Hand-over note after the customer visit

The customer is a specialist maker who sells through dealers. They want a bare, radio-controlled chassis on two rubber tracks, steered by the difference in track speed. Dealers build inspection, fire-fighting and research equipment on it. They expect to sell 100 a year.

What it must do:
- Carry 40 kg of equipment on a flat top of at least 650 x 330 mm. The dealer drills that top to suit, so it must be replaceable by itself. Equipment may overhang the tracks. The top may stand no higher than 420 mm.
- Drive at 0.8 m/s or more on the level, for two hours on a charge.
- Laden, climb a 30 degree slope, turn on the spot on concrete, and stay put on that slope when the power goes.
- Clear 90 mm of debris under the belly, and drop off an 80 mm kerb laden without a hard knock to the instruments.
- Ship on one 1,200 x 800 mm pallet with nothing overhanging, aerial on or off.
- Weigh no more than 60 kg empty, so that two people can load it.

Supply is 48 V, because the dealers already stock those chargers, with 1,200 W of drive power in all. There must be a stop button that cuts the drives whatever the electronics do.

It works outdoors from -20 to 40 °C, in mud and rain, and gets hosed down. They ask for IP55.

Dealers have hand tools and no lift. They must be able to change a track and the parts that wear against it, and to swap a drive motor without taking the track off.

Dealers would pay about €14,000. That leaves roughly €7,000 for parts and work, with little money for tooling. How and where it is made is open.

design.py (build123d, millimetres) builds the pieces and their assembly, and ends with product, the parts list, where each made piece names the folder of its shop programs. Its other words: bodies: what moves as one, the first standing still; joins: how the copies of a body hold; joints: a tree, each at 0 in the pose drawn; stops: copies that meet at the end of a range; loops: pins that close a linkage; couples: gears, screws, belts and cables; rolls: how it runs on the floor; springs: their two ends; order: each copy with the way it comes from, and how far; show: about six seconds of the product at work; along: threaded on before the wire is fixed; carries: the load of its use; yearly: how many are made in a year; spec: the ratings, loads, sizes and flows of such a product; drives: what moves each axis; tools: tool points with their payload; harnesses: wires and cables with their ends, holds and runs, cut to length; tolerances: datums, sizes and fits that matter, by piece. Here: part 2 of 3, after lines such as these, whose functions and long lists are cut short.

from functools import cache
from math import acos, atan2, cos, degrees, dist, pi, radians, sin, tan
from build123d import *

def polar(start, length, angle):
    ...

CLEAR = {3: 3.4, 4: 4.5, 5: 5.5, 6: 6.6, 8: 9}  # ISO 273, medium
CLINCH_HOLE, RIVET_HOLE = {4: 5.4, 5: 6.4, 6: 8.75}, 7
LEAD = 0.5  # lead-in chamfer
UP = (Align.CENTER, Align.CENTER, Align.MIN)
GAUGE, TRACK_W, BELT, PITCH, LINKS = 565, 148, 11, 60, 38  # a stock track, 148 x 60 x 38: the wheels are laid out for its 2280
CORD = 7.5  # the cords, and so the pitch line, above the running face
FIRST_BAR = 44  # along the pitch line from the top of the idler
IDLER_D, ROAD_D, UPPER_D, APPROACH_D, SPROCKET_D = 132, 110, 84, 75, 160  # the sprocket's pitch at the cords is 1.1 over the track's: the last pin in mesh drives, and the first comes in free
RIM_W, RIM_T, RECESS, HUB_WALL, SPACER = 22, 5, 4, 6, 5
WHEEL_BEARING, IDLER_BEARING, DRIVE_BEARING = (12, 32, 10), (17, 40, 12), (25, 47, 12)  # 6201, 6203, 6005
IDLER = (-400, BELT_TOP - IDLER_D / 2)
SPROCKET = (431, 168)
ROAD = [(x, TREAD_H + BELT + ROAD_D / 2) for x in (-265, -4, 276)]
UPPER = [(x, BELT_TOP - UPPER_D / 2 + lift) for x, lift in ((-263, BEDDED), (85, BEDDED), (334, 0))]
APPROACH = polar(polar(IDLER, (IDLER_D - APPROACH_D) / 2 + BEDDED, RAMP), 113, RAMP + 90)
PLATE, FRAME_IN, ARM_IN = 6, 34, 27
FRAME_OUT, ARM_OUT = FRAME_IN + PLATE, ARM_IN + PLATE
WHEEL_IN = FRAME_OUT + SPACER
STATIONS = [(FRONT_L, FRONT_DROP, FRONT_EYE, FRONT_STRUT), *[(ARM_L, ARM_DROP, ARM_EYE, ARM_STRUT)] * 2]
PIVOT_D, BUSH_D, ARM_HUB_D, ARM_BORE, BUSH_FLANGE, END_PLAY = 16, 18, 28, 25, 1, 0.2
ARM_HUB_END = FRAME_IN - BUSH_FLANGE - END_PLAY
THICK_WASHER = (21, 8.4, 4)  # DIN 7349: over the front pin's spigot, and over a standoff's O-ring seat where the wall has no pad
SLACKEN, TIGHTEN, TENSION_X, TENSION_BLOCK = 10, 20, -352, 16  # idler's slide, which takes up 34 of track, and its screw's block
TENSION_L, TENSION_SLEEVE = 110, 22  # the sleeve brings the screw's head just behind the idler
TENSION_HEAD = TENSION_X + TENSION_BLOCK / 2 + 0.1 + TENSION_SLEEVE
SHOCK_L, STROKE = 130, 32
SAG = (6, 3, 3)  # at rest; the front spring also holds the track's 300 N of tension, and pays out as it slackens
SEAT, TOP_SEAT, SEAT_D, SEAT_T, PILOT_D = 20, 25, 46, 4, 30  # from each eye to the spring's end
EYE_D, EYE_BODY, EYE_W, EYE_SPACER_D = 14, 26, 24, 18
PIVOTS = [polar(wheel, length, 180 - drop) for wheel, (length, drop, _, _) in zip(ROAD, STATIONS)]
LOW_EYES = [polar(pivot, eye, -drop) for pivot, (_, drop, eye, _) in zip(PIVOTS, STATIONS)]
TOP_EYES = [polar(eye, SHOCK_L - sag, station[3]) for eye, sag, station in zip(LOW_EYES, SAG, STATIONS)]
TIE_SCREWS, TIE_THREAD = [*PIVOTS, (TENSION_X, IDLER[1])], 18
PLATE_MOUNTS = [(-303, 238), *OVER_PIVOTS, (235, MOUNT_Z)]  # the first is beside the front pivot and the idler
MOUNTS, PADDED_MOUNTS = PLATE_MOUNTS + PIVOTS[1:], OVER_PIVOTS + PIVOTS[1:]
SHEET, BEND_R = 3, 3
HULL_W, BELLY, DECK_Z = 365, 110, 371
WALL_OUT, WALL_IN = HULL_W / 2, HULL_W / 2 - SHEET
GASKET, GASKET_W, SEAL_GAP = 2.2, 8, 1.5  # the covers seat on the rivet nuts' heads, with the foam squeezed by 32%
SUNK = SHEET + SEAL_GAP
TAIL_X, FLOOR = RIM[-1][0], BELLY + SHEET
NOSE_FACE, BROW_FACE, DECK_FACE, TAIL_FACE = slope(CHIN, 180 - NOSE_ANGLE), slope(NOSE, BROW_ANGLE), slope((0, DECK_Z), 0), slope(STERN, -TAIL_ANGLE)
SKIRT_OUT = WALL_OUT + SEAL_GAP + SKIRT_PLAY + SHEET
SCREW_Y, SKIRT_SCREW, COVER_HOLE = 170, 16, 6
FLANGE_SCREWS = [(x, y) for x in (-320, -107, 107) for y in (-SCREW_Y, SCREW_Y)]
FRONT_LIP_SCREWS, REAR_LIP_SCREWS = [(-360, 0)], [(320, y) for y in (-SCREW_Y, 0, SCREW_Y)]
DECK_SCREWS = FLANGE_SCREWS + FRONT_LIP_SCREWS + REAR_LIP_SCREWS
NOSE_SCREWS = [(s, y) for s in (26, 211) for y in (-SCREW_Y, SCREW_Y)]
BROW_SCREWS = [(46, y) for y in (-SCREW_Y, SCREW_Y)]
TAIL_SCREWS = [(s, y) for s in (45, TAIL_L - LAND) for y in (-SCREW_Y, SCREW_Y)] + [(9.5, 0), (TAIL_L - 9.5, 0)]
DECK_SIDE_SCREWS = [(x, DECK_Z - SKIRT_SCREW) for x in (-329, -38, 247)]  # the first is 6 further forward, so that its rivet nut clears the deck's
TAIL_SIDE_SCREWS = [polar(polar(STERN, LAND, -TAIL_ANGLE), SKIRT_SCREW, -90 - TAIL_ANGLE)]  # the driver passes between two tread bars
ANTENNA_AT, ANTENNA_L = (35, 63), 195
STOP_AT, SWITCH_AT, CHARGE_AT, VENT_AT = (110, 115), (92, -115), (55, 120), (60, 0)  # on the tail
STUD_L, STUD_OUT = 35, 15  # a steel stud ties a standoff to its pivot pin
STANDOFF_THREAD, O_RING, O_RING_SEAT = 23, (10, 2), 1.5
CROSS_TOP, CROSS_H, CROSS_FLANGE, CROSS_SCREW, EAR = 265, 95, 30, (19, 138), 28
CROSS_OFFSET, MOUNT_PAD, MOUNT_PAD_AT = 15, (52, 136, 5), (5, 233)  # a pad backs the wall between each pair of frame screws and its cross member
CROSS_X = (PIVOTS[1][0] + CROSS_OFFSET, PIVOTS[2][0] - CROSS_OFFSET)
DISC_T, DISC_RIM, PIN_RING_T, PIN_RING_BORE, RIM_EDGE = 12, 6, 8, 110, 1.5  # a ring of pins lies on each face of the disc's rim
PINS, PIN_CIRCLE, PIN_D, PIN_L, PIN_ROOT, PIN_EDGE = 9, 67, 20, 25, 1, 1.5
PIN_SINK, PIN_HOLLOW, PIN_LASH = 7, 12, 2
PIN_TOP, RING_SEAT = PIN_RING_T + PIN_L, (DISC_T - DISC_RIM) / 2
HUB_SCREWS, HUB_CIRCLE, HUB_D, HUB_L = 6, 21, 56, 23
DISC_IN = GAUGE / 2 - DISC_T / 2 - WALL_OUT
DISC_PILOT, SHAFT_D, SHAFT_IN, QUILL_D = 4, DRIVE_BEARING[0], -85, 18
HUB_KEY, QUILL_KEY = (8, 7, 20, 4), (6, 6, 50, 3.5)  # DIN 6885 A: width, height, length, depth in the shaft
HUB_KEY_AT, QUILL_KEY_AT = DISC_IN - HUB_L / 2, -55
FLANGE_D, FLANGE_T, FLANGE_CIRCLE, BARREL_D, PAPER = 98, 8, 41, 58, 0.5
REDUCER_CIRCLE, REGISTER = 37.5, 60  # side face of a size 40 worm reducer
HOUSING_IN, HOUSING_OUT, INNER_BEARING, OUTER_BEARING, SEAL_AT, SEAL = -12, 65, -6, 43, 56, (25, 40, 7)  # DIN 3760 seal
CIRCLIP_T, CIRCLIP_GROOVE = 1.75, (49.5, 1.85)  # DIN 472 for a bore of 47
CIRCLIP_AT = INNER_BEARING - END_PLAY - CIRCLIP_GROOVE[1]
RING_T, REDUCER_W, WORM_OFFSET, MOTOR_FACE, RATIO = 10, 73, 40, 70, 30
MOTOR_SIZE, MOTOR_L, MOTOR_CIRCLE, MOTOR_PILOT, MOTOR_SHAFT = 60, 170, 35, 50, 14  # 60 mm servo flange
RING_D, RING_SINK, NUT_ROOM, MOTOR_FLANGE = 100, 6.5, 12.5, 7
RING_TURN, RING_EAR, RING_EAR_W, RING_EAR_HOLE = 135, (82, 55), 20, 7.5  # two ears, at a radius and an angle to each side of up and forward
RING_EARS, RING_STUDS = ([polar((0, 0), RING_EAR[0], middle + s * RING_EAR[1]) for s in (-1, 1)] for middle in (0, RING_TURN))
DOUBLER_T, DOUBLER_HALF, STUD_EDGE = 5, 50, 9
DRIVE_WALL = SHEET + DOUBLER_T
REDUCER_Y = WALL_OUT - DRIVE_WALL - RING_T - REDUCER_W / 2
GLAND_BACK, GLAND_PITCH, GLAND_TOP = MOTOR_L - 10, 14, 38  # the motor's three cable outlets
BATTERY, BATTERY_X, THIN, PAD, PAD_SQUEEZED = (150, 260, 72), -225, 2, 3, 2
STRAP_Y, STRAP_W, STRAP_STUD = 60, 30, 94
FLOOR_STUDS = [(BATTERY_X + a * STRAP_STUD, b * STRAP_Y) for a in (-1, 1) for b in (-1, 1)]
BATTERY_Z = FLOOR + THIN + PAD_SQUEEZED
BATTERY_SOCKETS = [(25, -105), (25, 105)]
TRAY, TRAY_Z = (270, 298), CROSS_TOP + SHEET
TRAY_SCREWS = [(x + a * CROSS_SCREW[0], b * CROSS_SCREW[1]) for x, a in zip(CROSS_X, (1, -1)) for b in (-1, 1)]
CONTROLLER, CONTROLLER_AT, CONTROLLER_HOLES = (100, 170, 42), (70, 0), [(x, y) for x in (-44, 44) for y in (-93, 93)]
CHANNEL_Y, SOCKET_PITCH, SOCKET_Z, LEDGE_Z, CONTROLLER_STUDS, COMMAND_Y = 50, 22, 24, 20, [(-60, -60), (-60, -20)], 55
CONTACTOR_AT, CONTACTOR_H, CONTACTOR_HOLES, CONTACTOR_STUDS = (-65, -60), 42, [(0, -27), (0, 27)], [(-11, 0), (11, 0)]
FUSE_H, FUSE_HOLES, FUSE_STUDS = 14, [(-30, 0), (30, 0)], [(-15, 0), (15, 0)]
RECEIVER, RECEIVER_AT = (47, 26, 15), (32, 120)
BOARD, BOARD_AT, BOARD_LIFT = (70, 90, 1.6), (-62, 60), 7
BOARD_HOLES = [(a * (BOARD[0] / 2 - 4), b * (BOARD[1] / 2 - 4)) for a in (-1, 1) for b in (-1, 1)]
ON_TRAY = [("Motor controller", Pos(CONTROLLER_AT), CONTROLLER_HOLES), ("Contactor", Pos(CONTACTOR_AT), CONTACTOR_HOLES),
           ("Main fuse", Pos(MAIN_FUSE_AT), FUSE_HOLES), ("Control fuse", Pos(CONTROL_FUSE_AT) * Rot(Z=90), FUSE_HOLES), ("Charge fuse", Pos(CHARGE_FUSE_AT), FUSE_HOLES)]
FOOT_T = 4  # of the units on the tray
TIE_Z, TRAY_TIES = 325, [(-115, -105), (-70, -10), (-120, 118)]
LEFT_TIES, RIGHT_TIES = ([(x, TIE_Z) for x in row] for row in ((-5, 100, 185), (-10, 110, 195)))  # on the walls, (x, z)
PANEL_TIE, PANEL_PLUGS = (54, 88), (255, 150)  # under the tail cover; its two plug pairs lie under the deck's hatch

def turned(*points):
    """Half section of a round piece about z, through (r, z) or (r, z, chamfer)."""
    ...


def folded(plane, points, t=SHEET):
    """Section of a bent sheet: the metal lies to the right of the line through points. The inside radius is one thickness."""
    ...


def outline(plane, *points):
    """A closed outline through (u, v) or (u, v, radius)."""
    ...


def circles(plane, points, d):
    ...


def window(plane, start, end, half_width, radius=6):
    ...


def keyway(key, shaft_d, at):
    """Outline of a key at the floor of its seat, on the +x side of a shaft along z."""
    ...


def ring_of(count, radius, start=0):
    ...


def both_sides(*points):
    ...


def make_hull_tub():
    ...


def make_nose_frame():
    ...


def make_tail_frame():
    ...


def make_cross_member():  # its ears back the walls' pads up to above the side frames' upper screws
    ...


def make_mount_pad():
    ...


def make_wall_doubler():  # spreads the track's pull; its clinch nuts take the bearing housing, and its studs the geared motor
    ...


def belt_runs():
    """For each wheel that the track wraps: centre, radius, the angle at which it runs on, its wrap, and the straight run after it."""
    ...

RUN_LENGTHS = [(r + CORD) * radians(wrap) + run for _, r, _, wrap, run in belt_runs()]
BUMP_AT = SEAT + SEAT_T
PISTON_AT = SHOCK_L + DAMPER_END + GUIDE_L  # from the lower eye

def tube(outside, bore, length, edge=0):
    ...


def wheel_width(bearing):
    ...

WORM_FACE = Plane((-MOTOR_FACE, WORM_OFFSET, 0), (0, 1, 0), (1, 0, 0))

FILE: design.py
@cache
def make_reducer_case():
    with BuildPart() as case:
        extrude(window(Plane.XY, -50, 50, 50, 10), REDUCER_W / 2 - 3, both=True)
        Cylinder(87 / 2, REDUCER_W)
        Cylinder(REGISTER / 2 - 0.02, REDUCER_W + 5)
        extrude(window(WORM_FACE.offset(20), -31, 31, 31, 14), 100)
        extrude(circles(WORM_FACE, [(0, 0)], 54), 20)
        extrude(window(WORM_FACE, -31, 31, 31, 4), 12)
        Cylinder(15.05, 100, mode=Mode.SUBTRACT)
        Cylinder(33, 20.2, mode=Mode.SUBTRACT)
        for d, start, end in ((MOTOR_PILOT, 0, 3.5), (20, 0, 5), (24.1, 4.9, 38), (17.1, 0, 114)):
            extrude(circles(WORM_FACE.offset(start), [(0, 0)], d), end - start, mode=Mode.SUBTRACT)
        extrude(circles(WORM_FACE, ring_of(4, MOTOR_CIRCLE, 45), 5), 12, mode=Mode.SUBTRACT)
        for s in (-1, 1):
            extrude(circles(Plane.XY.offset(s * REDUCER_W / 2), ring_of(4, REDUCER_CIRCLE, 45), 6), -s * 15, mode=Mode.SUBTRACT)
    return case.part


@cache
def make_reducer_output():
    with BuildPart() as output:
        Cylinder(15, REDUCER_W + 5)
        Cylinder(31, 20)
        Hole(QUILL_D / 2)
        Box(QUILL_D / 2 + 2.8, QUILL_KEY[0], 100, align=(Align.MIN, Align.CENTER, Align.CENTER), mode=Mode.SUBTRACT)
    return output.part


@cache
def make_reducer_worm():  # along z from the motor's face
    with BuildPart() as worm:
        revolve(turned((MOTOR_SHAFT / 2, 5, LEAD), (12, 5), (12, 37.9), (8.5, 37.9), (8.5, 113.9), (0, 113.9), (0, 32), (MOTOR_SHAFT / 2, 32)))
        Box(MOTOR_SHAFT / 2 + 2.3, 5, 32, align=(Align.MIN, Align.CENTER, Align.MIN), mode=Mode.SUBTRACT)
    return worm.part


def rotor_section(gap, end):
    """Shaft, magnet drum, brake disc and encoder disc; with a gap, the room round them."""
    r = MOTOR_SHAFT / 2 - 0.01 + gap / 10
    drums = [p for big, a, b in ((16, -15, -100), (22, -115, -121), (15, -152, -154)) for p in ((r, a + gap / 5), (big + gap, a + gap / 5), (big + gap, b - gap / 5), (r, b - gap / 5))]
    return turned((0, end), (r, end), *drums, (r, 10 - MOTOR_L - gap), (0, 10 - MOTOR_L - gap))


@cache
def make_motor_stator():  # with its brake and encoder; x is up
    with BuildPart() as motor:
        extrude(window(Plane.XY, -MOTOR_SIZE / 2, MOTOR_SIZE / 2, MOTOR_SIZE / 2, 3), -MOTOR_FLANGE)
        with BuildSketch() as body:
            Rectangle(MOTOR_SIZE, MOTOR_SIZE)
            chamfer(body.vertices(), 18)
        extrude(amount=-MOTOR_L)
        Cylinder(MOTOR_PILOT / 2 - 0.02, 3, align=UP)
        extrude(circles(Plane.YZ, [(k * GLAND_PITCH, -GLAND_BACK) for k in (-1, 0, 1)], 11), GLAND_TOP)
        revolve(rotor_section(0.5, 4), mode=Mode.SUBTRACT)
        extrude(circles(Plane.XY, ring_of(4, MOTOR_CIRCLE, 45), CLEAR[5]), -MOTOR_FLANGE, mode=Mode.SUBTRACT)
    return motor.part


@cache
def make_motor_rotor():
    with BuildPart() as rotor:
        revolve(rotor_section(0, 30))
        extrude(keyway((5, 5, 20, 3), MOTOR_SHAFT, 18), 5)
    return rotor.part


# ---------------------------------------------------------------- electrics
TRAY_END, STRAP_SIDE = BATTERY[1] / 2 + THIN + 0.5, BATTERY[0] / 2 + THIN + 0.3
BATTERY_TRAY_SECTION = both_sides((TRAY_END, 25), (TRAY_END, 0))
STRAP_SECTION = both_sides((-STRAP_STUD - 10, THIN), (-STRAP_SIDE, THIN), (-STRAP_SIDE, BATTERY[2] + PAD_SQUEEZED + THIN))


@cache
def make_battery_tray():
    with BuildPart() as tray:
        extrude(folded(Plane.YZ, BATTERY_TRAY_SECTION, THIN), STRAP_STUD + 12, both=True)
        with GridLocations(2 * STRAP_STUD, 2 * STRAP_Y, 2, 2):
            Hole(COVER_HOLE / 2)
        extrude(window(Plane.XY, -BATTERY[0] / 2, BATTERY[0] / 2, STRAP_Y - STRAP_W / 2 - 5), THIN, mode=Mode.SUBTRACT)
    return tray.part


@cache
def make_battery_pad():  # one under each strap
    with BuildPart() as pad:
        extrude(window(Plane.XY, -BATTERY[0] / 2 + 3, BATTERY[0] / 2 - 3, STRAP_W / 2), PAD)
    return pad.part


@cache
def make_battery_strap():
    with BuildPart() as strap:
        extrude(folded(Plane.XZ, STRAP_SECTION, THIN), STRAP_W / 2, both=True)
        with GridLocations(2 * STRAP_STUD, 0, 2, 1):
            Hole(6.5 / 2)
    return strap.part


UNIT_SCREWS = [tuple((at * Pos(hole)).position)[:2] for _, at, holes in ON_TRAY for hole in holes]
BOARD_SCREWS = [(BOARD_AT[0] + x, BOARD_AT[1] + y) for x, y in BOARD_HOLES]


@cache
def make_electronics_tray():
    with BuildPart() as tray:
        extrude(window(Plane.XY, -TRAY[0] / 2, TRAY[0] / 2, TRAY[1] / 2), SHEET)
        extrude(window(Plane.XY, CONTROLLER_AT[0] - 32, CONTROLLER_AT[0] + 32, 70), SHEET, mode=Mode.SUBTRACT)  # air reaches the controller's underside
        extrude(window(Plane((*BOARD_AT, 0)), 12 - BOARD[0] / 2, BOARD[0] / 2 - 12, BOARD[1] / 2 - 12), SHEET, mode=Mode.SUBTRACT)
        for points, d in ((TRAY_SCREWS, 7), (UNIT_SCREWS, CLINCH_HOLE[4]), (BOARD_SCREWS, 4.2)):
            extrude(circles(Plane.XY, points, d), SHEET, mode=Mode.SUBTRACT)
    return tray.part


@cache
def make_control_board():
    with BuildPart() as board:
        extrude(window(Plane.XY, -BOARD[0] / 2, BOARD[0] / 2, BOARD[1] / 2, 2), BOARD[2])
        with Locations(*BOARD_HOLES):
            Hole(3.2 / 2)
    return board.part


def terminal():
    """An M5 stud with its nut, over the room for the cable lugs."""
    with BuildPart() as stud:
        Cylinder(2.5, 8, align=UP)
        with BuildSketch(Plane.XY.offset(2)):
            RegularPolygon(4, 6, major_radius=False)
        extrude(amount=4)
    return stud.part


@cache
def make_battery():
    with BuildPart() as pack:
        Box(*BATTERY, align=UP)
        fillet(pack.edges(), 4)
        for at, mouth, (contact, pitch) in zip(BATTERY_SOCKETS, ((8.2, 16, 16), (5.6, 10.6, 12)), ((4.4, 7.2), (2.8, 5))):  # XT60 and XT30
            with Locations((*at, BATTERY[2])):
                Box(*mouth, mode=Mode.SUBTRACT)
                with GridLocations(0, pitch, 1, 2):
                    Cylinder(contact / 2, mouth[2], align=(Align.CENTER, Align.CENTER, Align.MAX))
    return pack.part


@cache
def make_motor_controller():
    (length, width, height), stud = CONTROLLER, terminal()
    with BuildPart() as unit:
        extrude(window(Plane.XY, -length / 2, length / 2, width / 2 + 15, 4), FOOT_T)
        extrude(window(Plane.XY, -length / 2, length / 2, width / 2, 3), height)
        extrude(circles(Plane.XY, CONTROLLER_HOLES, CLEAR[4]), FOOT_T, mode=Mode.SUBTRACT)
        with Locations((0, 0, height)), GridLocations(0, 10, 1, 15):
            Box(length, 6, 12, mode=Mode.SUBTRACT)
        with Locations((CONTROLLER_STUDS[0][0], (CONTROLLER_STUDS[0][1] + CONTROLLER_STUDS[1][1]) / 2)):
            Box(20, 56, LEDGE_Z, align=UP)
        with Locations(*[(*at, LEDGE_Z) for at in CONTROLLER_STUDS]):
            add(stud)
        for k, mouth in enumerate(((16, 19.4, 8.4), (12, 13.3, 7.3), (10, 7.7, 6.1))):  # MR60, Micro-Fit 2x4, JST XH 2
            with Locations(*[(length / 2, s * CHANNEL_Y + (k - 1) * SOCKET_PITCH, SOCKET_Z) for s in (-1, 1)]):
                Box(*mouth, mode=Mode.SUBTRACT)
        with Locations((-length / 2, COMMAND_Y, SOCKET_Z)):
            Box(10, 15.2, 6.1, mode=Mode.SUBTRACT)  # JST XH 5
    return unit.part


@cache
def make_contactor():
    stud = terminal()
    with BuildPart() as unit:
        with BuildSketch():
            SlotOverall(68, 20, rotation=90)
        extrude(amount=FOOT_T)
        Cylinder(19, CONTACTOR_H, align=UP)
        extrude(circles(Plane.XY, CONTACTOR_HOLES, CLEAR[4]), FOOT_T, mode=Mode.SUBTRACT)
        with Locations(*[(*at, CONTACTOR_H) for at in CONTACTOR_STUDS]):
            add(stud)
    return unit.part


@cache
def make_fuse():
    stud = terminal()
    with BuildPart() as unit:
        extrude(window(Plane.XY, -36, 36, 9, 4), FOOT_T)
        Box(44, 18, FUSE_H, align=UP)
        Box(14, 12, FUSE_H + 7, align=UP)
        extrude(circles(Plane.XY, FUSE_HOLES, CLEAR[4]), FOOT_T, mode=Mode.SUBTRACT)
        with Locations(*[(*at, FUSE_H) for at in FUSE_STUDS]):
            add(stud)
    return unit.part


@cache
def make_receiver():
    with BuildPart() as unit:
        Box(*RECEIVER, align=UP)
        fillet(unit.edges().filter_by(Axis.Z), 3)
        with Locations((-RECEIVER[0] / 2, 0, RECEIVER[2] / 2)):
            Box(12, 10.6, 3, mode=Mode.SUBTRACT)  # 2.54 mm header
    return unit.part


STOP_DEPTH, SWITCH_DEPTH, CHARGE_DEPTH, JACK_DEPTH, SWITCH_STUD = 38, 36, 16, 12, 13  # under the cover's face


@cache
def make_stop_button():
    with BuildPart() as unit:
        revolve(outline(Plane.XZ, (0, -STOP_DEPTH), (10, -STOP_DEPTH), (10, -16), (11, -16), (11, 0), (14.5, 0), (14.5, 8), (10, 8), (10, 15), (20, 15, 1), (20, 28, 8), (0, 28)))
    return unit.part


@cache
def make_main_switch():
    stud = terminal()
    with BuildPart() as unit:
        extrude(window(Plane.XY.offset(-SHEET), -22, 22, 22), SHEET - SWITCH_DEPTH)
        extrude(circles(Plane.XY.offset(-SHEET), [(0, 0)], 22), 15)
        extrude(window(Plane.XY, -10, 10, 3, 2), 28)
        with Locations(*[Pos(0, s * SWITCH_STUD, -SWITCH_DEPTH) * Rot(X=180) for s in (-1, 1)]):
            add(stud)
    return unit.part


@cache
def make_charge_socket():  # with its cap on
    with BuildPart() as unit:
        revolve(turned((0, -CHARGE_DEPTH), (6.5, -CHARGE_DEPTH), (6.5, -10), (8, -10), (8, 0), (10, 0), (10, 2), (9, 2), (9, 12, 1), (0, 12)))
    return unit.part


@cache
def make_vent_plug():
    with BuildPart() as unit:
        revolve(turned((0, 1), (3, 1), (3, -10), (6, -10), (6, 0), (8.5, 0), (8.5, 6, 1.5), (0, 6)))
    return unit.part


@cache
def make_antenna_jack():  # SMA bulkhead with a jack at each end, 1/4-36
    with BuildPart() as unit:
        revolve(turned((0, -JACK_DEPTH), (3.175, -JACK_DEPTH), (3.175, -SHEET - 2), (4.5, -SHEET - 2), (4.5, -SHEET), (3.175, -SHEET), (3.175, 8), (0, 8)))
    return unit.part


@cache
def make_antenna():
    with BuildPart() as whip:
        revolve(outline(Plane.XZ, (3.175, 2), (5, 2), (5, 28), (6.3, 45), (6.3, 60), (5.6, 112), (3.2, 145), (2.4, ANTENNA_L, 2), (0, ANTENNA_L), (0, 9), (3.175, 9)))
    return whip.part


@cache
def make_tie_mount():
    with BuildPart() as mount:
        Box(25, 25, 1.5, align=UP)
        Box(10, 8, 5, align=UP)
        with Locations((0, 0, 1.5)):
            Box(5.5, 8, 2, align=UP, mode=Mode.SUBTRACT)
    return mount.part


# ---------------------------------------------------------------- standard parts
def hexagon(z, across_flats):
    with BuildSketch(Plane.XY.offset(z)) as shape:
        RegularPolygon(across_flats / 2, 6, major_radius=False)
    return shape.sketch


@cache
def make_cap_screw(d, length):
    head, key = {4: (7, 3), 5: (8.5, 4), 6: (10, 5), 8: (13, 6)}[d]
    with BuildPart() as screw:
        revolve(turned((0, -length), (d / 2, -length, LEAD), (d / 2, 0), (head / 2, 0), (head / 2, d, d / 10), (0, d)))
        extrude(hexagon(d, key), -0.55 * d, mode=Mode.SUBTRACT)
    return screw.part


@cache
def make_button_screw(d, length):
    head, key = {3: (5.7, 2), 5: (9.5, 3), 8: (14, 5)}[d]
    height = 0.55 * d
    with BuildPart() as screw:
        with BuildSketch(Plane.XZ):
            with BuildLine():
                edge = Polyline((0.22 * head, height), (0, height), (0, -length), (d / 2 - LEAD, -length), (d / 2, LEAD - length), (d / 2, 0), (head / 2, 0), (head / 2, 0.15 * height))
                RadiusArc(edge @ 0, edge @ 1, 0.6 * head)
            make_face()
        revolve()
        extrude(hexagon(height, key), -0.6 * height, mode=Mode.SUBTRACT)
    return screw.part


@cache
def make_countersunk_screw(length):
    with BuildPart() as screw:
        revolve(turned((0, -length), (4, -length, 0.8), (4, -4.96), (8.96, 0), (0, 0)))
        extrude(hexagon(0, 5), -3.5, mode=Mode.SUBTRACT)
    return screw.part


@cache
def make_tension_screw():
    with BuildPart() as screw:
        revolve(turned((0, -TENSION_L), (4, -TENSION_L, 0.6), (4, 0), (0, 0)))
        extrude(hexagon(0, 13), 5.3)
    return screw.part


@cache
def make_pivot_stud():
    with BuildPart() as stud:
        revolve(turned((0, -STUD_L), (4, -STUD_L, 0.6), (4, 0), (0, 0)))
    return stud.part


@cache
def make_circlip():  # DIN 472
    r = CIRCLIP_GROOVE[0] / 2
    eyes = [(r - 4.2, s * 7) for s in (-1, 1)]
    with BuildPart() as clip:
        with BuildSketch():
            Circle(r)
            with Locations((0.9, 0)):
                Circle(r - 3.5, mode=Mode.SUBTRACT)
            Rectangle(r, 14, align=(Align.MIN, Align.CENTER), mode=Mode.SUBTRACT)
            with Locations(*eyes):
                Circle(3)
                Circle(1.25, mode=Mode.SUBTRACT)
        extrude(amount=CIRCLIP_T)
    return clip.part


@cache
def make_nut(d, across_flats, height, collar=0):
    r = across_flats / 2
    with BuildPart() as nut:
        extrude(hexagon(0, across_flats), height)
        revolve(turned((0, 0), (r, 0), (1.2 * r, 0.1 * r), (1.2 * r, height - 0.1 * r), (r, height), (0, height)), mode=Mode.INTERSECT)
        if collar:
            revolve(turned((0, height), (0.94 * r, height), (0.8 * r, height + collar), (0, height + collar)))
        Hole(d / 2)
    return nut.part


def make_locknut(d):
    return make_nut(d, *{5: (8, 4.7, 1.5), 6: (10, 5.2, 1.8), 8: (13, 6.8, 2.4), 10: (16, 8.4, 3), 12: (18, 10.8, 3.6)}[d])


@cache
def make_washer(outside, bore, thickness):
    return tube(outside, bore, thickness)


@cache
def make_clinch_nut(d):
    body, height = {4: (7.9, 2), 5: (8.7, 2), 6: (11, 4)}[d]
    with BuildPart() as nut:
        revolve(turned((d / 2, -0.9), (CLINCH_HOLE[d] / 2, -0.9), (CLINCH_HOLE[d] / 2, 0), (body / 2, 0), (body / 2, height), (d / 2, height)))
    return nut.part


RIVET_THREAD = (-5, -14)


@cache
def make_rivet_nut():
    (start, end), r = RIVET_THREAD, RIVET_HOLE / 2
    with BuildPart() as nut:
        revolve(turned((0, -16), (r, -16, LEAD), (r, 0), (6, 0), (6, SEAL_GAP, LEAD), (2.9, SEAL_GAP), (2.9, start), (2.5, start), (2.5, end), (0, end)))
    return nut.part


@cache
def make_o_ring():
    with BuildPart() as ring:
        Torus(sum(O_RING) / 2, O_RING[1] / 2)
    return ring.part


@cache
def make_clinch_stud(d, length):
    with BuildPart() as stud:
        revolve(turned((0, 0), (d / 2, 0), (d / 2, length, 0.6), (0, length)))
    return stud.part


@cache
def make_ring(bearing, outer):
    bore, outside, width = bearing
    parting = bore + 0.32 * (outside - bore)
    if not outer:
        return tube(parting, bore, width)
    # The seals lie sunk in the outer ring, each inside a groove
    r, lip = outside / 2, outside / 2 - 2.2
    face = [(r, 0, 0.3), (lip, 0), (lip, 0.8), (lip - 1.2, 0.8), (lip - 1.7, 0.3), (parting / 2 + 0.05, 0.3)]
    with BuildPart() as ring:
        revolve(turned(*face, *[(p[0], width - p[1], *p[2:]) for p in reversed(face)]))
    return ring.part


@cache
def make_pivot_bush():
    with BuildPart() as bush:
        revolve(turned((PIVOT_D / 2, -11), (BUSH_D / 2 + 0.015, -11, 0.3), (BUSH_D / 2 + 0.015, 0), (12, 0), (12, BUSH_FLANGE), (PIVOT_D / 2, BUSH_FLANGE, LEAD)))
    return bush.part


@cache
def make_shaft_seal():
    bore, outside, width = SEAL
    with BuildPart() as seal:
        revolve(turned((bore / 2 - 0.2, 2), (bore / 2 + 1, 0), (bore / 2 + 2.5, 0), (bore / 2 + 2.5, width - 2), (outside / 2 - 2, width - 2), (outside / 2 - 2, 0), (outside / 2, 0),
                       (outside / 2, width, LEAD), (bore / 2 + 1, width)))
    return seal.part


@cache
def make_key(key, shaft_d):
    with BuildPart() as piece:
        extrude(keyway(key, shaft_d, 0), key[1])
    return piece.part


# ---------------------------------------------------------------- where each copy sits, what holds it, and when it goes in
PLACES, BODIES = {}, {"hull": []}
JOINS, JOINTS, STOPS, LOOPS, COUPLES, SPRINGS, DRIVES = [], [], [], [], [], [], []
X, Y, Z = Vector(1, 0, 0), Vector(0, 1, 0), Vector(0, 0, 1)
SIDES, STATION_NAMES = {"left": -1, "right": 1}, ("front", "middle", "rear")


def place(piece, at, body="hull", joined=None):
    """One more copy of a piece; joined is (the copy that holds it, how)."""
    PLACES.setdefault(piece, []).append(at)
    name = f"{piece}-{len(PLACES[piece])}"
    BODIES.setdefault(body, []).append(name)
    if joined:
        JOINS.append([name, *joined])
    return name


def put(copies, way=None, travel=30):
    return {"put": [copies] if isinstance(copies, str) else copies, **({"from": way, "travel": travel} if way else {})}


def led(copies, *path):
    """Put in along several moves, which are given from its place outward."""
    return {**put(copies), "path": path}


def group(name, steps, way, travel):
    return [{"group": name, "steps": steps}, put("@" + name, way, travel)]


def spot(at, y):
    return Vector(at[0], y, at[1])


def across(at, y, way=-1, turn=0):
    """A place at (x, z) whose own z points along y; its x is turned up from level by turn."""
    return Plane(spot(at, y), spot(polar((0, 0), 1, turn), 0), way * Y).location


def hinge(body, on, at, axis=Y, **more):
    JOINTS.append({"name": body, "type": "hinge", "on": on, "moves": body, "at": at, "axis": axis, **more})


def bearing(kind, at, inner_body, outer_body, pressed_in=None):
    return [place(f"{kind} bearing inner ring", at, inner_body), place(f"{kind} bearing outer ring", at, outer_body, pressed_in and (pressed_in, "press"))]


def wheel_pair(side, name, piece, at, carrier, first_spacer, turn=0):
    """The steps for the outer and for the inner wheel of a station. Each nut clamps spacers, inner rings and plate against the axle's shoulder."""
    kind, sizes = ("Idler", IDLER_BEARING) if piece == "Idler wheel" else ("Wheel", WHEEL_BEARING)
    number, width, both = list(SIDES).index(side) + 1, wheel_width(sizes), ([], [])
    for which, way, steps in zip(("outer", "inner"), (SIDES[side], -SIDES[side]), both):
        body = f"{side} {which} {name}"
        out = lambda v: across(at, SIDES[side] * GAUGE / 2 + way * v, way, turn)
        disc = place(piece, out(WHEEL_IN + width / 2), body)
        steps.append(put(place(first_spacer, out(ARM_OUT if first_spacer == "Arm spacer" else FRAME_OUT), carrier), way * Y, 70))
        steps += group(body, [put(disc), put(bearing(kind, out(WHEEL_IN), carrier, body, disc), -way * Y),
                              put(place(f"{kind} spacer", out(WHEEL_IN + sizes[2]), carrier), way * Y),
                              put(bearing(kind, out(WHEEL_IN + width - sizes[2]), carrier, body, disc), way * Y)], way * Y, 70)
        steps.append(put(place("Idler washer" if kind == "Idler" else "Wheel spacer", out(WHEEL_IN + width), carrier), way * Y))
        steps.append(put(place(f"{kind} nut", out(WHEEL_IN + width + SPACER), carrier), way * Y))
        hinge(body, carrier, out(WHEEL_IN + width / 2).position)
        COUPLES.append({"follows": body, "drive": f"{side} sprocket", "between": [disc, f"Sprocket disc-{number}"], "belt": f"Rubber track-{number}"})
    return both


def shock(name, k, y):
    """One bought unit. Its piston ends the droop; at bump its body lands on the rubber ring. Each eye's sleeve is clamped between two spacers."""
    axis, length = spot(polar((0, 0), 1, STATIONS[k][3]), 0), SHOCK_L - SAG[k]
    along = lambda s: Plane(spot(LOW_EYES[k], y) + axis * s, Y.cross(axis), axis).location
    low, top = f"{name} shock rod", f"{name} shock body"
    rod, damper = place("Shock rod", along(0), low), place("Shock body", along(length), top)
    spring, buffer = place("Coil spring" if k else "Front coil spring", along(SEAT), low), place("Bump stop", along(BUMP_AT), low, (rod, "press"))
    sleeves = [place("Eye sleeve", across(at, y + EYE_W / 2), body) for at, body in ((LOW_EYES[k], f"{name} arm"), (TOP_EYES[k], "hull"))]
    hinge(top, "hull", spot(TOP_EYES[k], y))
    JOINTS.append({"name": low, "type": "slide", "on": top, "moves": low, "at": along(PISTON_AT).position, "axis": axis, "range": [-SAG[k], STROKE - SAG[k]]})
    LOOPS.append({"between": [low, f"{name} arm"], "at": spot(LOW_EYES[k], y), "axis": Y})
    SPRINGS.append({"copy": spring, "from": [low, along(SEAT).position], "to": [top, along(length - TOP_SEAT).position]})
    STOPS.extend({"joint": f"{name} arm", "at": arm_angle(k, stroke), "between": [piece, damper]} for stroke, piece in ((0, rod), (STROKE, buffer)))
    return [rod, damper, spring, buffer, *sleeves]


def arm_angle(k, stroke):
    """How far the arm of station k has risen when its shock is shorter by stroke than its full length."""
    a, b = STATIONS[k][2], dist(PIVOTS[k], TOP_EYES[k])
    opening = lambda c: degrees(acos((a * a + b * b - c * c) / (2 * a * b)))
    return round(opening(SHOCK_L - SAG[k]) - opening(SHOCK_L - stroke), 2)


def swing_arm(side, name, k):
    s, body, piece = SIDES[side], f"{name} arm", "Swing arm" if k else "Front arm"
    y, inward = s * GAUGE / 2, -s * Y
    hub = place("Arm hub", across(PIVOTS[k], y), body)
    outer, inner = (place(piece, across(PIVOTS[k], y + way * (ARM_IN + PLATE / 2), turn=-STATIONS[k][1]), body, (hub, "press")) for way in (s, -s))
    spacers = [place("Lower eye spacer", across(LOW_EYES[k], y + way * EYE_W / 2, way), body) for way in (s, -s)]
    hinge(body, "hull", spot(PIVOTS[k], y), -Y, range=[arm_angle(k, 0), arm_angle(k, STROKE)], holds_by="load")  # the ground lifts it against its spring
    return [put(outer), put(hub, inward), put([place("Wheel axle", across(at, y), body) for at in ([ROAD[k]] if k else [ROAD[k], APPROACH])], inward, 130),
            put(place("Lower strut bolt", across(LOW_EYES[k], y + s * ARM_OUT, s), body), -inward, 140), put(spacers[0], inward, 120),
            put(shock(name, k, y), inward, 120), put(spacers[1], inward, 100), put(inner, inward, 70),
            put(place("Frame nut", across(LOW_EYES[k], y - s * ARM_OUT, -s), body), inward, 60),
            *[put(place("Pivot bush", across(PIVOTS[k], y + way * ARM_HUB_END, way), body, (hub, "press")), way * Y, 70) for way in (s, -s)]]


def tensioner(side):
    """The screw is captive in its block between its sleeve and two jammed nuts, and runs in the idler axle.
    The axle slides only with its two nuts slackened; as drawn they clamp it to the plates.
    The track is tight when the front shock has gone in by its sag."""
    y, slide, body = SIDES[side] * GAUGE / 2, f"{side} idler axle", f"{side} tension screw"
    along = lambda x, way: Plane((x, y, IDLER[1]), Y, way * X).location
    block, axle = place("Tension block", across((TENSION_X, IDLER[1]), y)), place("Idler axle", across(IDLER, y), slide)
    sleeve, screw = place("Tension sleeve", along(TENSION_HEAD - TENSION_SLEEVE, 1), body), place("Tension screw", along(TENSION_HEAD, 1), body)
    nuts = [place("Jam nut", along(TENSION_X - TENSION_BLOCK / 2 - 6.8 * k, -1), body) for k in (0, 1)]
    JOINTS.append({"name": slide, "type": "slide", "on": "hull", "moves": slide, "at": spot(IDLER, y), "axis": X, "range": [-TIGHTEN, SLACKEN]})
    hinge(body, "hull", along(TENSION_X, 1).position, -X, range=[-TIGHTEN * 360 / 1.25, SLACKEN * 360 / 1.25])
    COUPLES.append({"follows": slide, "drive": body, "ratio": 1.25 / 360, "between": [axle, screw]})
    return [put(screw), put(sleeve, -X, 130), put(block, -X, 90), *[put(nut, -X, 70) for nut in nuts], put(axle, -X)]


def side_frame(side):
    """The steps that build a frame on the bench, and those for its outer wheels, which follow the track."""
    s = SIDES[side]
    y, inward = s * GAUGE / 2, -s * Y
    out = lambda at, v, way=s: across(at, y + s * v, way)
    names = [f"{side} {station}" for station in STATION_NAMES]
    standoffs = lambda points: [place("Frame standoff", across(at, s * WALL_OUT, s)) for at in points]
    steps = [put(place(f"{side.title()} side plate", out((0, 0), FRAME_IN + PLATE / 2, -1))),
             put([place("Pivot pin", out(at, 0, -s)) for at in PIVOTS], inward), *group(f"{side} tensioner", tensioner(side), inward, 140),
             put([place("Pivot screw, thread lock", out(at, FRAME_OUT)) for at in TIE_SCREWS], -inward, 80),
             put([place("Upper strut bolt", out(at, FRAME_OUT)) for at in TOP_EYES], -inward, 150),
             put([place("Upper eye spacer", out(at, EYE_W / 2)) for at in TOP_EYES], inward, 140)]
    for k, name in enumerate(names):
        steps += group(f"{name} arm", swing_arm(side, name, k), inward, 190)
    steps += [put([place("Upper eye spacer", out(at, -EYE_W / 2, -s)) for at in TOP_EYES], inward, 100), put([place("Roller axle", out(at, 0)) for at in UPPER], inward, 190),
              *group(f"{side} inner plate", [put(place("Inner side plate", out((0, 0), -FRAME_IN - PLATE / 2, -1))), put(standoffs(PLATE_MOUNTS), inward),
                                            put([place("Inner plate screw, thread lock", out(at, -FRAME_IN)) for at in PLATE_MOUNTS], -inward)], inward, 90),
              put([place("Frame nut", out(at, -FRAME_OUT, -s)) for at in TOP_EYES], inward, 70),
              put([place("Pivot stud 8.8, thread lock", out(at, -FRAME_OUT - STUD_OUT, -s)) for at in PIVOTS[1:]], inward, 90), put(standoffs(PIVOTS[1:]), inward, 90),
              put(place("Pivot washer", out(PIVOTS[0], -FRAME_OUT, -s)), inward, 90),
              put([place("Inner plate screw, thread lock", out(at, -FRAME_OUT - lift, -s)) for at, lift in ((TIE_SCREWS[0], THICK_WASHER[2]), (TIE_SCREWS[-1], 0))], inward, 90)]
    pairs = [wheel_pair(side, f"{station} road wheel", "Road wheel", at, f"{side} {station} arm", "Arm spacer", turn) for station, at, turn in zip(STATION_NAMES, ROAD, (38, 12, 32))]
    pairs.append(wheel_pair(side, "approach roller", "Approach roller", APPROACH, f"{names[0]} arm", "Arm spacer"))
    pairs += [wheel_pair(side, f"{station} upper roller", "Upper roller", at, "hull", "Wheel spacer") for station, at in zip(STATION_NAMES, UPPER)]
    pairs.append(wheel_pair(side, "idler", "Idler wheel", IDLER, f"{side} idler axle", "Idler collar", 41))
    seals = put([place("Standoff O-ring", across(at, s * (WALL_OUT + O_RING_SEAT / 2))) for at in MOUNTS], inward)
    return [*steps, *[step for _, inner in pairs for step in inner], seals], [step for outer, _ in pairs for step in outer]


# The sprocket stands with its pins at the flanks of the track's lugs
PIN_ANGLE = belt_runs()[3][2] + degrees((FIRST_BAR + PITCH / 2 - PIN_LASH - sum(RUN_LENGTHS[:3])) % PITCH / (SPROCKET_D / 2 + CORD))


def on_doubler(at, s, depth):
    """A place that looks into the hull, at (x, z) from the sprocket's axis and this deep inside the wall."""
    return across((SPROCKET[0] + at[0], SPROCKET[1] + at[1]), s * (WALL_IN - depth), -s)

def drive(side):
    """The bearing housing is screwed on from outside. The geared motor then slides on its shaft and two studs from inside,
    and comes off again with housing, sprocket and track left in place."""
    s, body, rotor = SIDES[side], f"{side} sprocket", f"{side} motor rotor"
    out, outward = lambda u, turn=0: across(SPROCKET, s * (WALL_OUT + u), s, turn), s * Y
    housing, shaft = place("Bearing housing", out(0)), place("Drive shaft", out(0, PIN_ANGLE), body)
    bearings = [bearing("Drive", out(u), body, "hull") for u in (INNER_BEARING, OUTER_BEARING)]
    JOINS.extend([rings[0], shaft, "press"] for rings in bearings)
    keyed = spot(polar((0, 0), 1, PIN_ANGLE), 0)
    steps = group(f"{side} housing", [
        put(housing), put(place("Shaft seal", out(SEAL_AT), joined=(housing, "press")), -outward, 80),
        *group(f"{side} shaft", [put(shaft), put(bearings[0], -outward, 95), put(bearings[1], outward, 65)], -outward, 120),
        put(place("Circlip", out(CIRCLIP_AT), joined=(housing, "snap")), -outward, 90),
        put([place("Hub key", out(HUB_KEY_AT, PIN_ANGLE), body, (shaft, "press")), place("Reducer key", out(QUILL_KEY_AT, PIN_ANGLE), body, (shaft, "press"))], keyed, 50),
        put(place("Housing gasket", out(0)), -outward, 90)], outward, 150)
    steps += [put([place(piece, out(PAPER + FLANGE_T + lift) * Pos(at)) for at in ring_of(4, FLANGE_CIRCLE)], outward, 120) for piece, lift in (("Housing washer", 0), ("Housing screw, thread lock", 1))]

    centre = across(SPROCKET, s * REDUCER_Y)
    face = centre * WORM_FACE.location
    reducer = [place("Reducer case", centre), place("Reducer output", across(SPROCKET, s * REDUCER_Y, s, PIN_ANGLE), body), place("Reducer worm", face, rotor)]
    motor = [place("Motor stator", face), place("Motor rotor", face, rotor)]
    steps += [{"group": f"{side} geared motor", "steps": [
        put(reducer), put(motor, -X, 40), put([place("Motor screw, thread lock", face * Pos(*at, -MOTOR_FLANGE) * Rot(X=180)) for at in ring_of(4, MOTOR_CIRCLE, 45)], -X, MOTOR_L + 20),
        put(place("Drive ring", out(-DRIVE_WALL - RING_T, RING_TURN)), outward),
        put([place("Ring screw, thread lock", out(-DRIVE_WALL - RING_SINK) * Pos(at)) for at in ring_of(4, REDUCER_CIRCLE, 45)], outward)]},
        led(f"@{side} geared motor", outward * -85, X * -53, Z * 89, X * -135, Z * 200)]
    steps += [led(place(piece, on_doubler(at, s, DOUBLER_T + RING_T + lift)), outward * -(WALL_IN - 20), X * (250 - SPROCKET[0] - at[0]), Z * 250)
              for at in RING_STUDS for piece, lift in (("Ring washer", 0), ("Ring nut", 1.6))]

    on_disc = lambda u, at=(0, 0): out(DISC_IN + u, PIN_ANGLE) * Pos(at)
    steps += group(body, [
        put(place("Sprocket disc", on_disc(0), body)), put(place("Outer pin ring", on_disc(DISC_T - RING_SEAT), body), outward),
        put(place("Inner pin ring", on_disc(RING_SEAT) * Rot(X=180), body), -outward),
        put([place("Pin screw, thread lock", on_disc(DISC_T - RING_SEAT + PIN_TOP - PIN_SINK, at), body) for at in ring_of(PINS, PIN_CIRCLE)], outward, 70),
        put(place("Sprocket hub", on_disc(-HUB_L), body), -outward),
        put([place("Hub screw, thread lock", on_disc(DISC_T, at), body) for at in ring_of(HUB_SCREWS, HUB_CIRCLE, 30)], outward, 70)], outward, 140)
    steps.append(put(place("Shaft screw, thread lock", on_disc(DISC_T), body), outward, 120))

    hinge(body, "hull", spot(SPROCKET, s * GAUGE / 2), -Y)
    hinge(rotor, "hull", face.position, X)
    COUPLES.append({"follows": rotor, "drive": body, "ratio": RATIO, "between": [reducer[2], reducer[1]], "unit": True})
    # The motor gives 1.9 N m x 30 x 0.7 = 40 at 3,000 rpm and 0.9 m/s. The controller holds it to the reducer's 34, and to 52 at the peak.
    # With the payload, a turn on the spot takes 22 N m a side and a 30 degree climb 27.
    # Laden on the level the drives lose 100 W, which warms the hull's air by 17 K; ten minutes at the full rating add 13 K. The controller derates on the motors' thermistors.
    # It brakes at 1 m/s2. On slopes over 15 degrees the transmitter's low rate, 0.45 m/s, is used.
    # It closes both spring brakes as soon as a motor turns against its ramped command or well ahead of it.
    DRIVES.append({"joint": body, "by": motor, "rated": 34, "peak": 52, "speed": 600, "brake": True})
    return steps


COVER_SCREWS = {"deck": (DECK_FACE, DECK_SCREWS), "nose": (NOSE_FACE, NOSE_SCREWS), "brow": (BROW_FACE, BROW_SCREWS), "tail": (TAIL_FACE, TAIL_SCREWS)}


def on_face(face, at, height=0):
    return face.location * Pos(*at, height)


def from_inside(piece, at, travel):
    """A small piece comes down through the hatch into its bay, and goes home along its own z."""
    lift = Plane(at).z_dir * travel
    clear = at.position + lift
    bay = min((CROSS_X[0] - 80, CROSS_X[1] + 50), key=lambda x: abs(x - clear.X))
    return led(place(piece, at), lift, Vector(bay - clear.X, -clear.Y, 0), Z * 300)


def hull():
    """Studs and clinch nuts are pressed into the loose sheets. The hull is then TIG-welded and coated, and its rivet nuts are set from outside."""
    # The weld beads, which also fill the tub's bend reliefs and the frames' corners, aren't drawn
    tub = place("Hull tub", Pos())
    steps = [put(tub), put([place("Floor stud", Pos(*at, BELLY), joined=(tub, "press")) for at in FLOOR_STUDS], -Z)]
    for x, way in zip(CROSS_X, (-1, 1)):
        pads = [place("Mount pad", across((x + way * CROSS_OFFSET, 0), s * (WALL_IN - MOUNT_PAD[2] / 2), way, 90 + 90 * way), joined=(tub, "weld")) for s in SIDES.values()]
        steps += [put(pad, -s * Y) for pad, s in zip(pads, SIDES.values())]
        member = place("Cross member", Pos(x, 0, CROSS_TOP) * Rot(Z=90 + 90 * way))
        JOINS.extend([member, pad, "weld"] for pad in pads)
        nuts = [place("Clinch nut", Pos(*at, CROSS_TOP - SHEET) * Rot(X=180), joined=(member, "press")) for at in TRAY_SCREWS if at[0] * way > 0]
        steps += group(member.lower(), [put(member), put(nuts, -Z)], way * X, 450)
    for side, s in SIDES.items():
        doubler = place("Wall doubler", across(SPROCKET, s * (WALL_IN - DOUBLER_T / 2)), joined=(tub, "weld"))
        nuts = [place("Housing nut", on_doubler(at, s, DOUBLER_T), joined=(doubler, "press")) for at in ring_of(4, FLANGE_CIRCLE)]
        studs = [place("Ring stud", on_doubler(at, s, 0), joined=(doubler, "press")) for at in RING_STUDS]
        steps += group(f"{side} doubler", [put(doubler), put(nuts, -s * Y), put(studs, s * Y)], -s * Y, 30)
    nose, tail = (place(piece, Pos(), joined=(tub, "weld")) for piece in ("Nose frame", "Tail frame"))
    steps += [put(nose, -X, 120), put(tail, X, 200)]
    for sheet, face, points in ((tub, DECK_FACE, FLANGE_SCREWS), (nose, DECK_FACE, FRONT_LIP_SCREWS), (tail, DECK_FACE, REAR_LIP_SCREWS),
                                (nose, NOSE_FACE, NOSE_SCREWS), (nose, BROW_FACE, BROW_SCREWS), (tail, TAIL_FACE, TAIL_SCREWS)):
        steps.append(put([place("Rivet nut", on_face(face, at, -SUNK), joined=(sheet, "crimp")) for at in points], face.z_dir))
    return steps + [put([place("Rivet nut", across(at, s * WALL_OUT, s), joined=(tub, "crimp")) for at in DECK_SIDE_SCREWS + TAIL_SIDE_SCREWS], s * Y) for s in SIDES.values()]


def running_gear():
    steps = []
    for side, s in SIDES.items():
        frame, outer_wheels = side_frame(side)
        steps += group(f"{side} side frame", frame, s * Y, 100)
        for at in MOUNTS:  # the screws are tightened to 25 N m
            washer, pad, thickness = ("Frame washer", MOUNT_PAD[2], 1.6) if at in PADDED_MOUNTS else ("Wall washer", 0, THICK_WASHER[2])
            steps += [from_inside(piece, across(at, s * (WALL_IN - pad - lift), -s), 40) for piece, lift in ((washer, 0), ("Frame screw, thread lock", thickness))]
        steps += [*drive(side), {"put": [place("Rubber track", Pos(0, s * GAUGE / 2, 0))], "in_place": "wound"}, *outer_wheels]
    return steps


def electrics():
    tray = place("Battery tray", Pos(BATTERY_X, 0, FLOOR))
    steps = [put(tray, Z, 270), put([place("Battery pad", Pos(BATTERY_X, s * STRAP_Y, FLOOR + THIN), joined=(tray, "glue")) for s in (-1, 1)], Z, 270),
             put(place("Battery", Pos(BATTERY_X, 0, BATTERY_Z)), Z, 270),
             put([place("Battery strap", Pos(BATTERY_X, s * STRAP_Y, FLOOR + THIN)) for s in (-1, 1)], Z, 270),
             put([place("Strap nut", Pos(*at, FLOOR + 2 * THIN)) for at in FLOOR_STUDS], Z, 270)]
    for s, ties in ((-1, LEFT_TIES), (1, RIGHT_TIES)):
        steps.append(put([place("Tie mount", across(at, s * WALL_IN, -s), joined=("Hull tub-1", "glue")) for at in ties], -s * Y))
    shelf = place("Electronics tray", Pos(0, 0, CROSS_TOP))
    board_z = TRAY_Z + BOARD_LIFT
    steps += group("electronics", [
        put(shelf), put([place("Tray nut", Pos(*at, CROSS_TOP) * Rot(X=180), joined=(shelf, "press")) for at in UNIT_SCREWS], -Z),
        put([place("Board standoff", Pos(*at, CROSS_TOP), joined=(shelf, "press")) for at in BOARD_SCREWS], -Z),
        put([place(piece, Pos(Z=TRAY_Z) * at) for piece, at, _ in ON_TRAY], Z), put([place("Unit screw, thread lock", Pos(*at, TRAY_Z + FOOT_T)) for at in UNIT_SCREWS], Z, 70),
        put(place("Control board", Pos(*BOARD_AT, board_z)), Z, 60), put([place("Board screw, thread lock", Pos(*at, board_z + BOARD[2])) for at in BOARD_SCREWS], Z, 60),
        put([place(piece, Pos(*at, TRAY_Z), joined=(shelf, "glue")) for piece, at in [("Receiver", RECEIVER_AT), *[("Tie mount", at) for at in TRAY_TIES]]], Z, 60)], Z, 120)
    return steps + [put([place("Tray screw, thread lock", Pos(*at, TRAY_Z)) for at in TRAY_SCREWS], Z, 120)]


def cover_screws(which, side_points=()):
    face, points = COVER_SCREWS[which]
    steps = [put([place("Cover screw, thread lock", on_face(face, at)) for at in points], face.z_dir, 18)]
    for s in SIDES.values() if side_points else ():
        steps += [put([place(piece, across(at, s * (SKIRT_OUT + lift), s)) for at in side_points], s * Y, 17) for piece, lift in (("Skirt washer", 0), ("Cover screw, thread lock", 1.2))]
    return steps


def stuck_on(piece, face, frame):
    return put(place(piece, on_face(face, (0, 0), -SUNK), joined=(frame, "glue")), face.z_dir)


def tail_panel():
    n = TAIL_FACE.z_dir
    unit = lambda piece, at, height=0: place(piece, on_face(TAIL_FACE, at, height))
    inside = lambda piece, at: place(piece, on_face(TAIL_FACE, at, -SHEET) * Rot(X=180))
    return [stuck_on("Tail gasket", TAIL_FACE, "Tail frame-1"), *group("tail panel", [
        put(unit("Tail cover", (0, 0))), put([unit("Stop button", STOP_AT), unit("Charge socket", CHARGE_AT), unit("Vent plug", VENT_AT)], n, 50),
        put([inside("Switch nut", STOP_AT), inside("Socket nut", CHARGE_AT), inside("Vent nut", VENT_AT), unit("Main switch", SWITCH_AT), unit("Antenna jack", ANTENNA_AT)], -n, 70),
        put(place("Tie mount", on_face(TAIL_FACE, PANEL_TIE, -SHEET) * Rot(X=180), joined=("Tail cover-1", "glue")), -n, 50),
        put([unit("Switch nut", SWITCH_AT), unit("Antenna nut", ANTENNA_AT)], n, 40), put(unit("Antenna", ANTENNA_AT), n)], n, 80), *cover_screws("tail", TAIL_SIDE_SCREWS)]


def covers():
    return [stuck_on("Nose gasket", NOSE_FACE, "Nose frame-1"), put(place("Nose cover", Pos()), -X, 150),
            *cover_screws("nose"), *cover_screws("brow"), stuck_on("Deck gasket", DECK_FACE, "Hull tub-1"),
            put(place("Deck", DECK_FACE.location), Z, 160), *cover_screws("deck", DECK_SIDE_SCREWS)]


ORDER = [*hull(), *running_gear(), *electrics(), *tail_panel(), *covers()]

# ---------------------------------------------------------------- wiring
# Rails
#   48 V, 24 A (44 A peak): battery > 30 A fuse > main switch > contactor > motor controller, in AWG12
#   48 V, 0.3 A: main switch > 2 A fuse > control board J1
#   48 V, 0.1 A: board J2 > stop button > contactor coil (J3) and the controller's precharge (J5; 1.6 A peak)
#   54.6 V, 3 A: charge socket > 5 A fuse > the battery's charge port
#   5 V, 0.1 A: converter on the board > processor, and receiver (J4)
# The board's processor times the precharge and mixes the track commands; its firmware is left out
# Each motor has three cables to its channel of the controller: phases (13 A), encoder and temperature (5 V) and brake (48 V, 0.15 A).
# The stop button drops the contactor, so the controller loses its supply and the brakes close by their springs.
# The tail panel is wired on the bench. It parts from the hull at two plug pairs under the deck's hatch, and at the antenna's SMA plug.
def end(on, by, at, out, **more):
    return {"on": on, "by": by, "at": at, "out": out, **more}


def on_unit(piece, by, at, out, **more):
    """A wire's end at a point that is given in the unit's own coordinates."""
    return end(f"{piece}-1", by, (PLACES[piece][0] * Pos(at)).position, out, **more)


def board_plug(reference):
    return {"board": "Control board-1", "ref": reference}


def wall_tie(s, k, bundle):
    number = k + 1 + len(LEFT_TIES) * (s > 0)
    return {"tie": f"Tie mount-{number}", "at": spot((RIGHT_TIES if s > 0 else LEFT_TIES)[k], s * (WALL_IN - 5.2 - bundle / 2)), "along": X}


def tray_tie(k, bundle):
    return {"tie": f"Tie mount-{len(LEFT_TIES + RIGHT_TIES) + k + 1}", "at": [*TRAY_TIES[k], TRAY_Z + 5.2 + bundle / 2], "along": X}


def panel_plug(s, by, out, mates, **more):
    """Half of a plug pair between the hull and the tail panel."""
    return {"by": by, "at": [PANEL_PLUGS[0], s * PANEL_PLUGS[1], TIE_Z], "out": out, "row": Z, "mates": f"{mates}.plug", "after": "@tail panel", **more}


def harness(name, ends, runs, **more):
    return {"name": name, "after": "@tail panel", "ends": ends, "runs": runs, **more}


def cores(nets, colours, amps):
    return [[net, str(pin), str(pin), colour, amps] for pin, (net, colour) in enumerate(zip(nets, colours.split()), 1)]


def motor_cables(side):
    s, tag = SIDES[side], side[0].upper()
    kinds = [("power", "MR60", "3x2.5 cable", 8.4, "U V W", "brown black grey", 13),
             ("encoder", "Micro-Fit 2x4", "8x0.14 screened twisted-pair cable", 5.4, "5V 0V DATA+ DATA- CLK+ CLK- TEMP+ TEMP-", "red black blue white green yellow brown grey", 0.1),
             ("brake", "JST XH 2", "2x0.25 cable", 4, "BRAKE+ BRAKE-", "brown blue", 0.15)]
    return [harness(f"{side.title()} motor {name}",
                    {"motor": end(f"Motor stator-{list(SIDES).index(side) + 1}", "lead", [SPROCKET[0] - MOTOR_FACE - GLAND_BACK, s * REDUCER_Y + k * GLAND_PITCH, SPROCKET[1] + WORM_OFFSET + GLAND_TOP], Z),
                     "controller": on_unit("Motor controller", plug, (CONTROLLER[0] / 2, s * CHANNEL_Y + k * SOCKET_PITCH, SOCKET_Z), X, row=Y, keyed=f"sleeve marked {tag}")},
                    [["motor", 150, "controller"]], cables=[{"kind": kind, "d": d, "from": "motor", "to": "controller", "cores": cores([f"{tag}_{net}" for net in nets.split()], colours, amps)}])
            for k, (name, plug, kind, d, nets, colours, amps) in enumerate(kinds, -1)]


RED, BLACK, MAIN_AMPS = "AWG12 silicone red", "AWG12 silicone black", 24
INWARD, UP_TAIL = -TAIL_FACE.z_dir, -TAIL_FACE.x_dir
HARNESSES = [
    harness("Battery lead",
            {"pack": on_unit("Battery", "XT60", (*BATTERY_SOCKETS[0], BATTERY[2]), Z, row=Y), "fuse": on_unit("Main fuse", "ring M5", (*FUSE_STUDS[0], FUSE_H), -X, row=Z),
             "minus": on_unit("Motor controller", "ring M5", (*CONTROLLER_STUDS[1], LEDGE_Z), -X, row=Z)},
            [["pack", 135, "t1", 76, "fuse"], ["t1", 125, [-103, -55, TRAY_Z + 15], "t2", 75, "minus"]], holds={"t1": tray_tie(0, 8), "t2": tray_tie(1, 4.6)},
            wires=[["BAT+", "pack.1", "fuse.1", RED, MAIN_AMPS], ["GND", "pack.2", "minus.1", BLACK, MAIN_AMPS]]),
    harness("Main switch loop",
            {"fuse": on_unit("Main fuse", "ring M5", (*FUSE_STUDS[1], FUSE_H), X, row=Z), "contactor": on_unit("Contactor", "ring M5", (*CONTACTOR_STUDS[0], CONTACTOR_H), -Y, row=Z),
             "plug": panel_plug(-1, "XT60", -X, "Switch lead")},
            [["contactor", 145, "t1", 110, "t2", 90, "t3", 60, "plug"], ["fuse", 120, "t2"]],
            holds={f"t{k + 1}": wall_tie(-1, k, 9) for k in range(len(LEFT_TIES))},
            wires=[["FUSED+", "fuse.1", "plug.1", RED, MAIN_AMPS], ["SWITCHED+", "plug.2", "contactor.1", RED, MAIN_AMPS]]),
    harness("Switch lead",
            {"plug": panel_plug(-1, "XT60", X, "Main switch loop"),
             **{name: on_unit("Main switch", "ring M5", (0, s * SWITCH_STUD, -SWITCH_DEPTH), UP_TAIL, row=INWARD) for name, s in (("in", -1), ("out", 1))}},
            [["plug", 130, "in"], ["plug", 140, "out"]], after="Antenna-1",
            wires=[["FUSED+", "plug.1", "in.1", RED, MAIN_AMPS], ["SWITCHED+", "out.1", "plug.2", RED, MAIN_AMPS]]),
    harness("Contactor link",
            {"contactor": on_unit("Contactor", "ring M5", (*CONTACTOR_STUDS[1], CONTACTOR_H), X, row=Z), "plus": on_unit("Motor controller", "ring M5", (*CONTROLLER_STUDS[0], LEDGE_Z), -X, row=Z)},
            [["contactor", 51, "plus"]], wires=[["DRIVE+", "contactor.1", "plus.1", RED, MAIN_AMPS]]),
    harness("Control fuse link",
            {"contactor": on_unit("Contactor", "ring M5", (*CONTACTOR_STUDS[0], CONTACTOR_H + 1), -X, row=Z), "fuse": on_unit("Control fuse", "ring M5", (*FUSE_STUDS[0], FUSE_H), -Y, row=Z)},
            [["contactor", 85, "fuse"]], wires=[["SWITCHED+", "contactor.1", "fuse.1", RED, 0.3]]),
    harness("Board supply",
            {"board": board_plug("J1"), "fuse": on_unit("Control fuse", "ring M5", (*FUSE_STUDS[1], FUSE_H), Y, row=Z),
             "minus": on_unit("Motor controller", "ring M5", (*CONTROLLER_STUDS[1], LEDGE_Z + 1), Y, row=Z)},
            [["board", 80, "fuse"], ["board", 140, "minus"]], wires=[["VBAT", "fuse.1", "board.1", "AWG20 red", 0.3], ["GND", "board.2", "minus.1", "AWG20 black", 0.3]]),
    harness("Coil lead", {"coil": on_unit("Contactor", "lead", (0, 19, CONTACTOR_H - 8), Y, row=X, pitch=2), "board": board_plug("J3")},
            [["coil", 85, "board"]], wires=[["RUN", "board.1", "coil.1", "AWG24 orange", 0.1], ["COIL", "board.2", "coil.2", "AWG24 blue", 0.1]]),
    harness("Receiver lead", {"board": board_plug("J4"), "receiver": on_unit("Receiver", "Dupont 4", (-RECEIVER[0] / 2, 0, RECEIVER[2] / 2), -X, row=Y)},
            [{"via": ["board", 65, "receiver"], "cover": "twisted"}],
            wires=[[net, f"board.{a}", f"receiver.{b}", f"AWG26 {colour}", amps] for net, a, b, colour, amps in cores(["CH1", "CH2", "+5V", "GND"], "white yellow red black", 0.05)]),
    harness("Command lead", {"board": board_plug("J5"), "controller": on_unit("Motor controller", "JST XH 5", (-CONTROLLER[0] / 2, COMMAND_Y, SOCKET_Z), -X, row=Y)},
            [{"via": ["board", 70, "controller"], "cover": "twisted"}],
            wires=[[net, f"board.{a}", f"controller.{b}", f"AWG26 {colour}", amps] for net, a, b, colour, amps in cores(["PRE", "GND", "LEFT", "RIGHT", "ENABLE"], "orange black white yellow green", 0.2)]),
    harness("Panel loom",
            {"stop": on_unit("Stop button", "solder", (0, 0, -STOP_DEPTH), INWARD, row=Y, pitch=8), "socket": on_unit("Charge socket", "solder", (0, 0, -CHARGE_DEPTH), INWARD, row=Y, pitch=6),
             "plug": panel_plug(1, "Mini-Fit 2x2", X, "Tail loom")},
            [["stop", 110, "t1"], ["socket", 85, "t1"], {"via": ["t1", 140, "plug"], "cover": "braid"}], after="Antenna-1",
            holds={"t1": {"tie": f"Tie mount-{len(PLACES['Tie mount'])}", "at": on_face(TAIL_FACE, PANEL_TIE, -SHEET - 8).position, "along": UP_TAIL}},
            wires=[["+48V", "plug.1", "stop.1", "AWG22 red", 0.3], ["RUN", "stop.2", "plug.2", "AWG22 orange", 0.3],
                   ["CHARGER+", "socket.1", "plug.3", "AWG18 red", 3], ["CHARGE-", "socket.2", "plug.4", "AWG18 black", 3]]),
    harness("Tail loom",
            {"plug": panel_plug(1, "Mini-Fit 2x2", -X, "Panel loom"), "board": board_plug("J2"), "pack": on_unit("Battery", "XT30", (*BATTERY_SOCKETS[1], BATTERY[2]), Z, row=Y),
             "jack": on_unit("Antenna jack", "SMA", (0, 0, -JACK_DEPTH), INWARD), "receiver": on_unit("Receiver", "U.FL", (RECEIVER[0] / 2 - 5, 0, RECEIVER[2]), Z, exit=X),
             **{name: on_unit("Charge fuse", "ring M5", (*at, FUSE_H), way, row=Z) for name, at, way in zip(("out", "in"), FUSE_STUDS, (-X, X))}},
            [["plug", 58, "t4"], ["jack", 260, "t4"], {"via": ["t4", 90, "t3", 125, "t2"], "cover": "braid"},
             ["t3", 100, "receiver"], ["t3", 140, "in"], ["t2", 125, "board"], ["t2", 145, "t1", 130, "pack"], ["out", 70, "t1"]],
            holds={"t1": tray_tie(2, 5), **{f"t{k + 2}": wall_tie(1, k, 7) for k in range(len(RIGHT_TIES))}},
            wires=[["+48V", "board.1", "plug.1", "AWG22 red", 0.3], ["RUN", "plug.2", "board.2", "AWG22 orange", 0.3],
                   ["CHARGER+", "plug.3", "in.1", "AWG18 red", 3], ["CHARGE+", "out.1", "pack.1", "AWG18 red", 3], ["CHARGE-", "plug.4", "pack.2", "AWG18 black", 3]],
            cables=[{"kind": "RG178 coax", "d": 1.8, "from": "jack", "to": "receiver"}]),
    *motor_cables("left"), *motor_cables("right"),
]


# ---------------------------------------------------------------- assembly
def copies(piece, shape):
    return [at * shape for at in PLACES[piece]]


if __name__ == "__main__":
    assembly = Compound(children=[
        *copies("Hull tub", make_hull_tub()),  # Hull tub
        *copies("Nose frame", make_nose_frame()),  # Nose frame
        *copies("Tail frame", make_tail_frame()),  # Tail frame
        *copies("Cross member", make_cross_member()),  # Cross member
        *copies("Mount pad", make_mount_pad()),  # Mount pad
        *copies("Wall doubler", make_wall_doubler()),  # Wall doubler
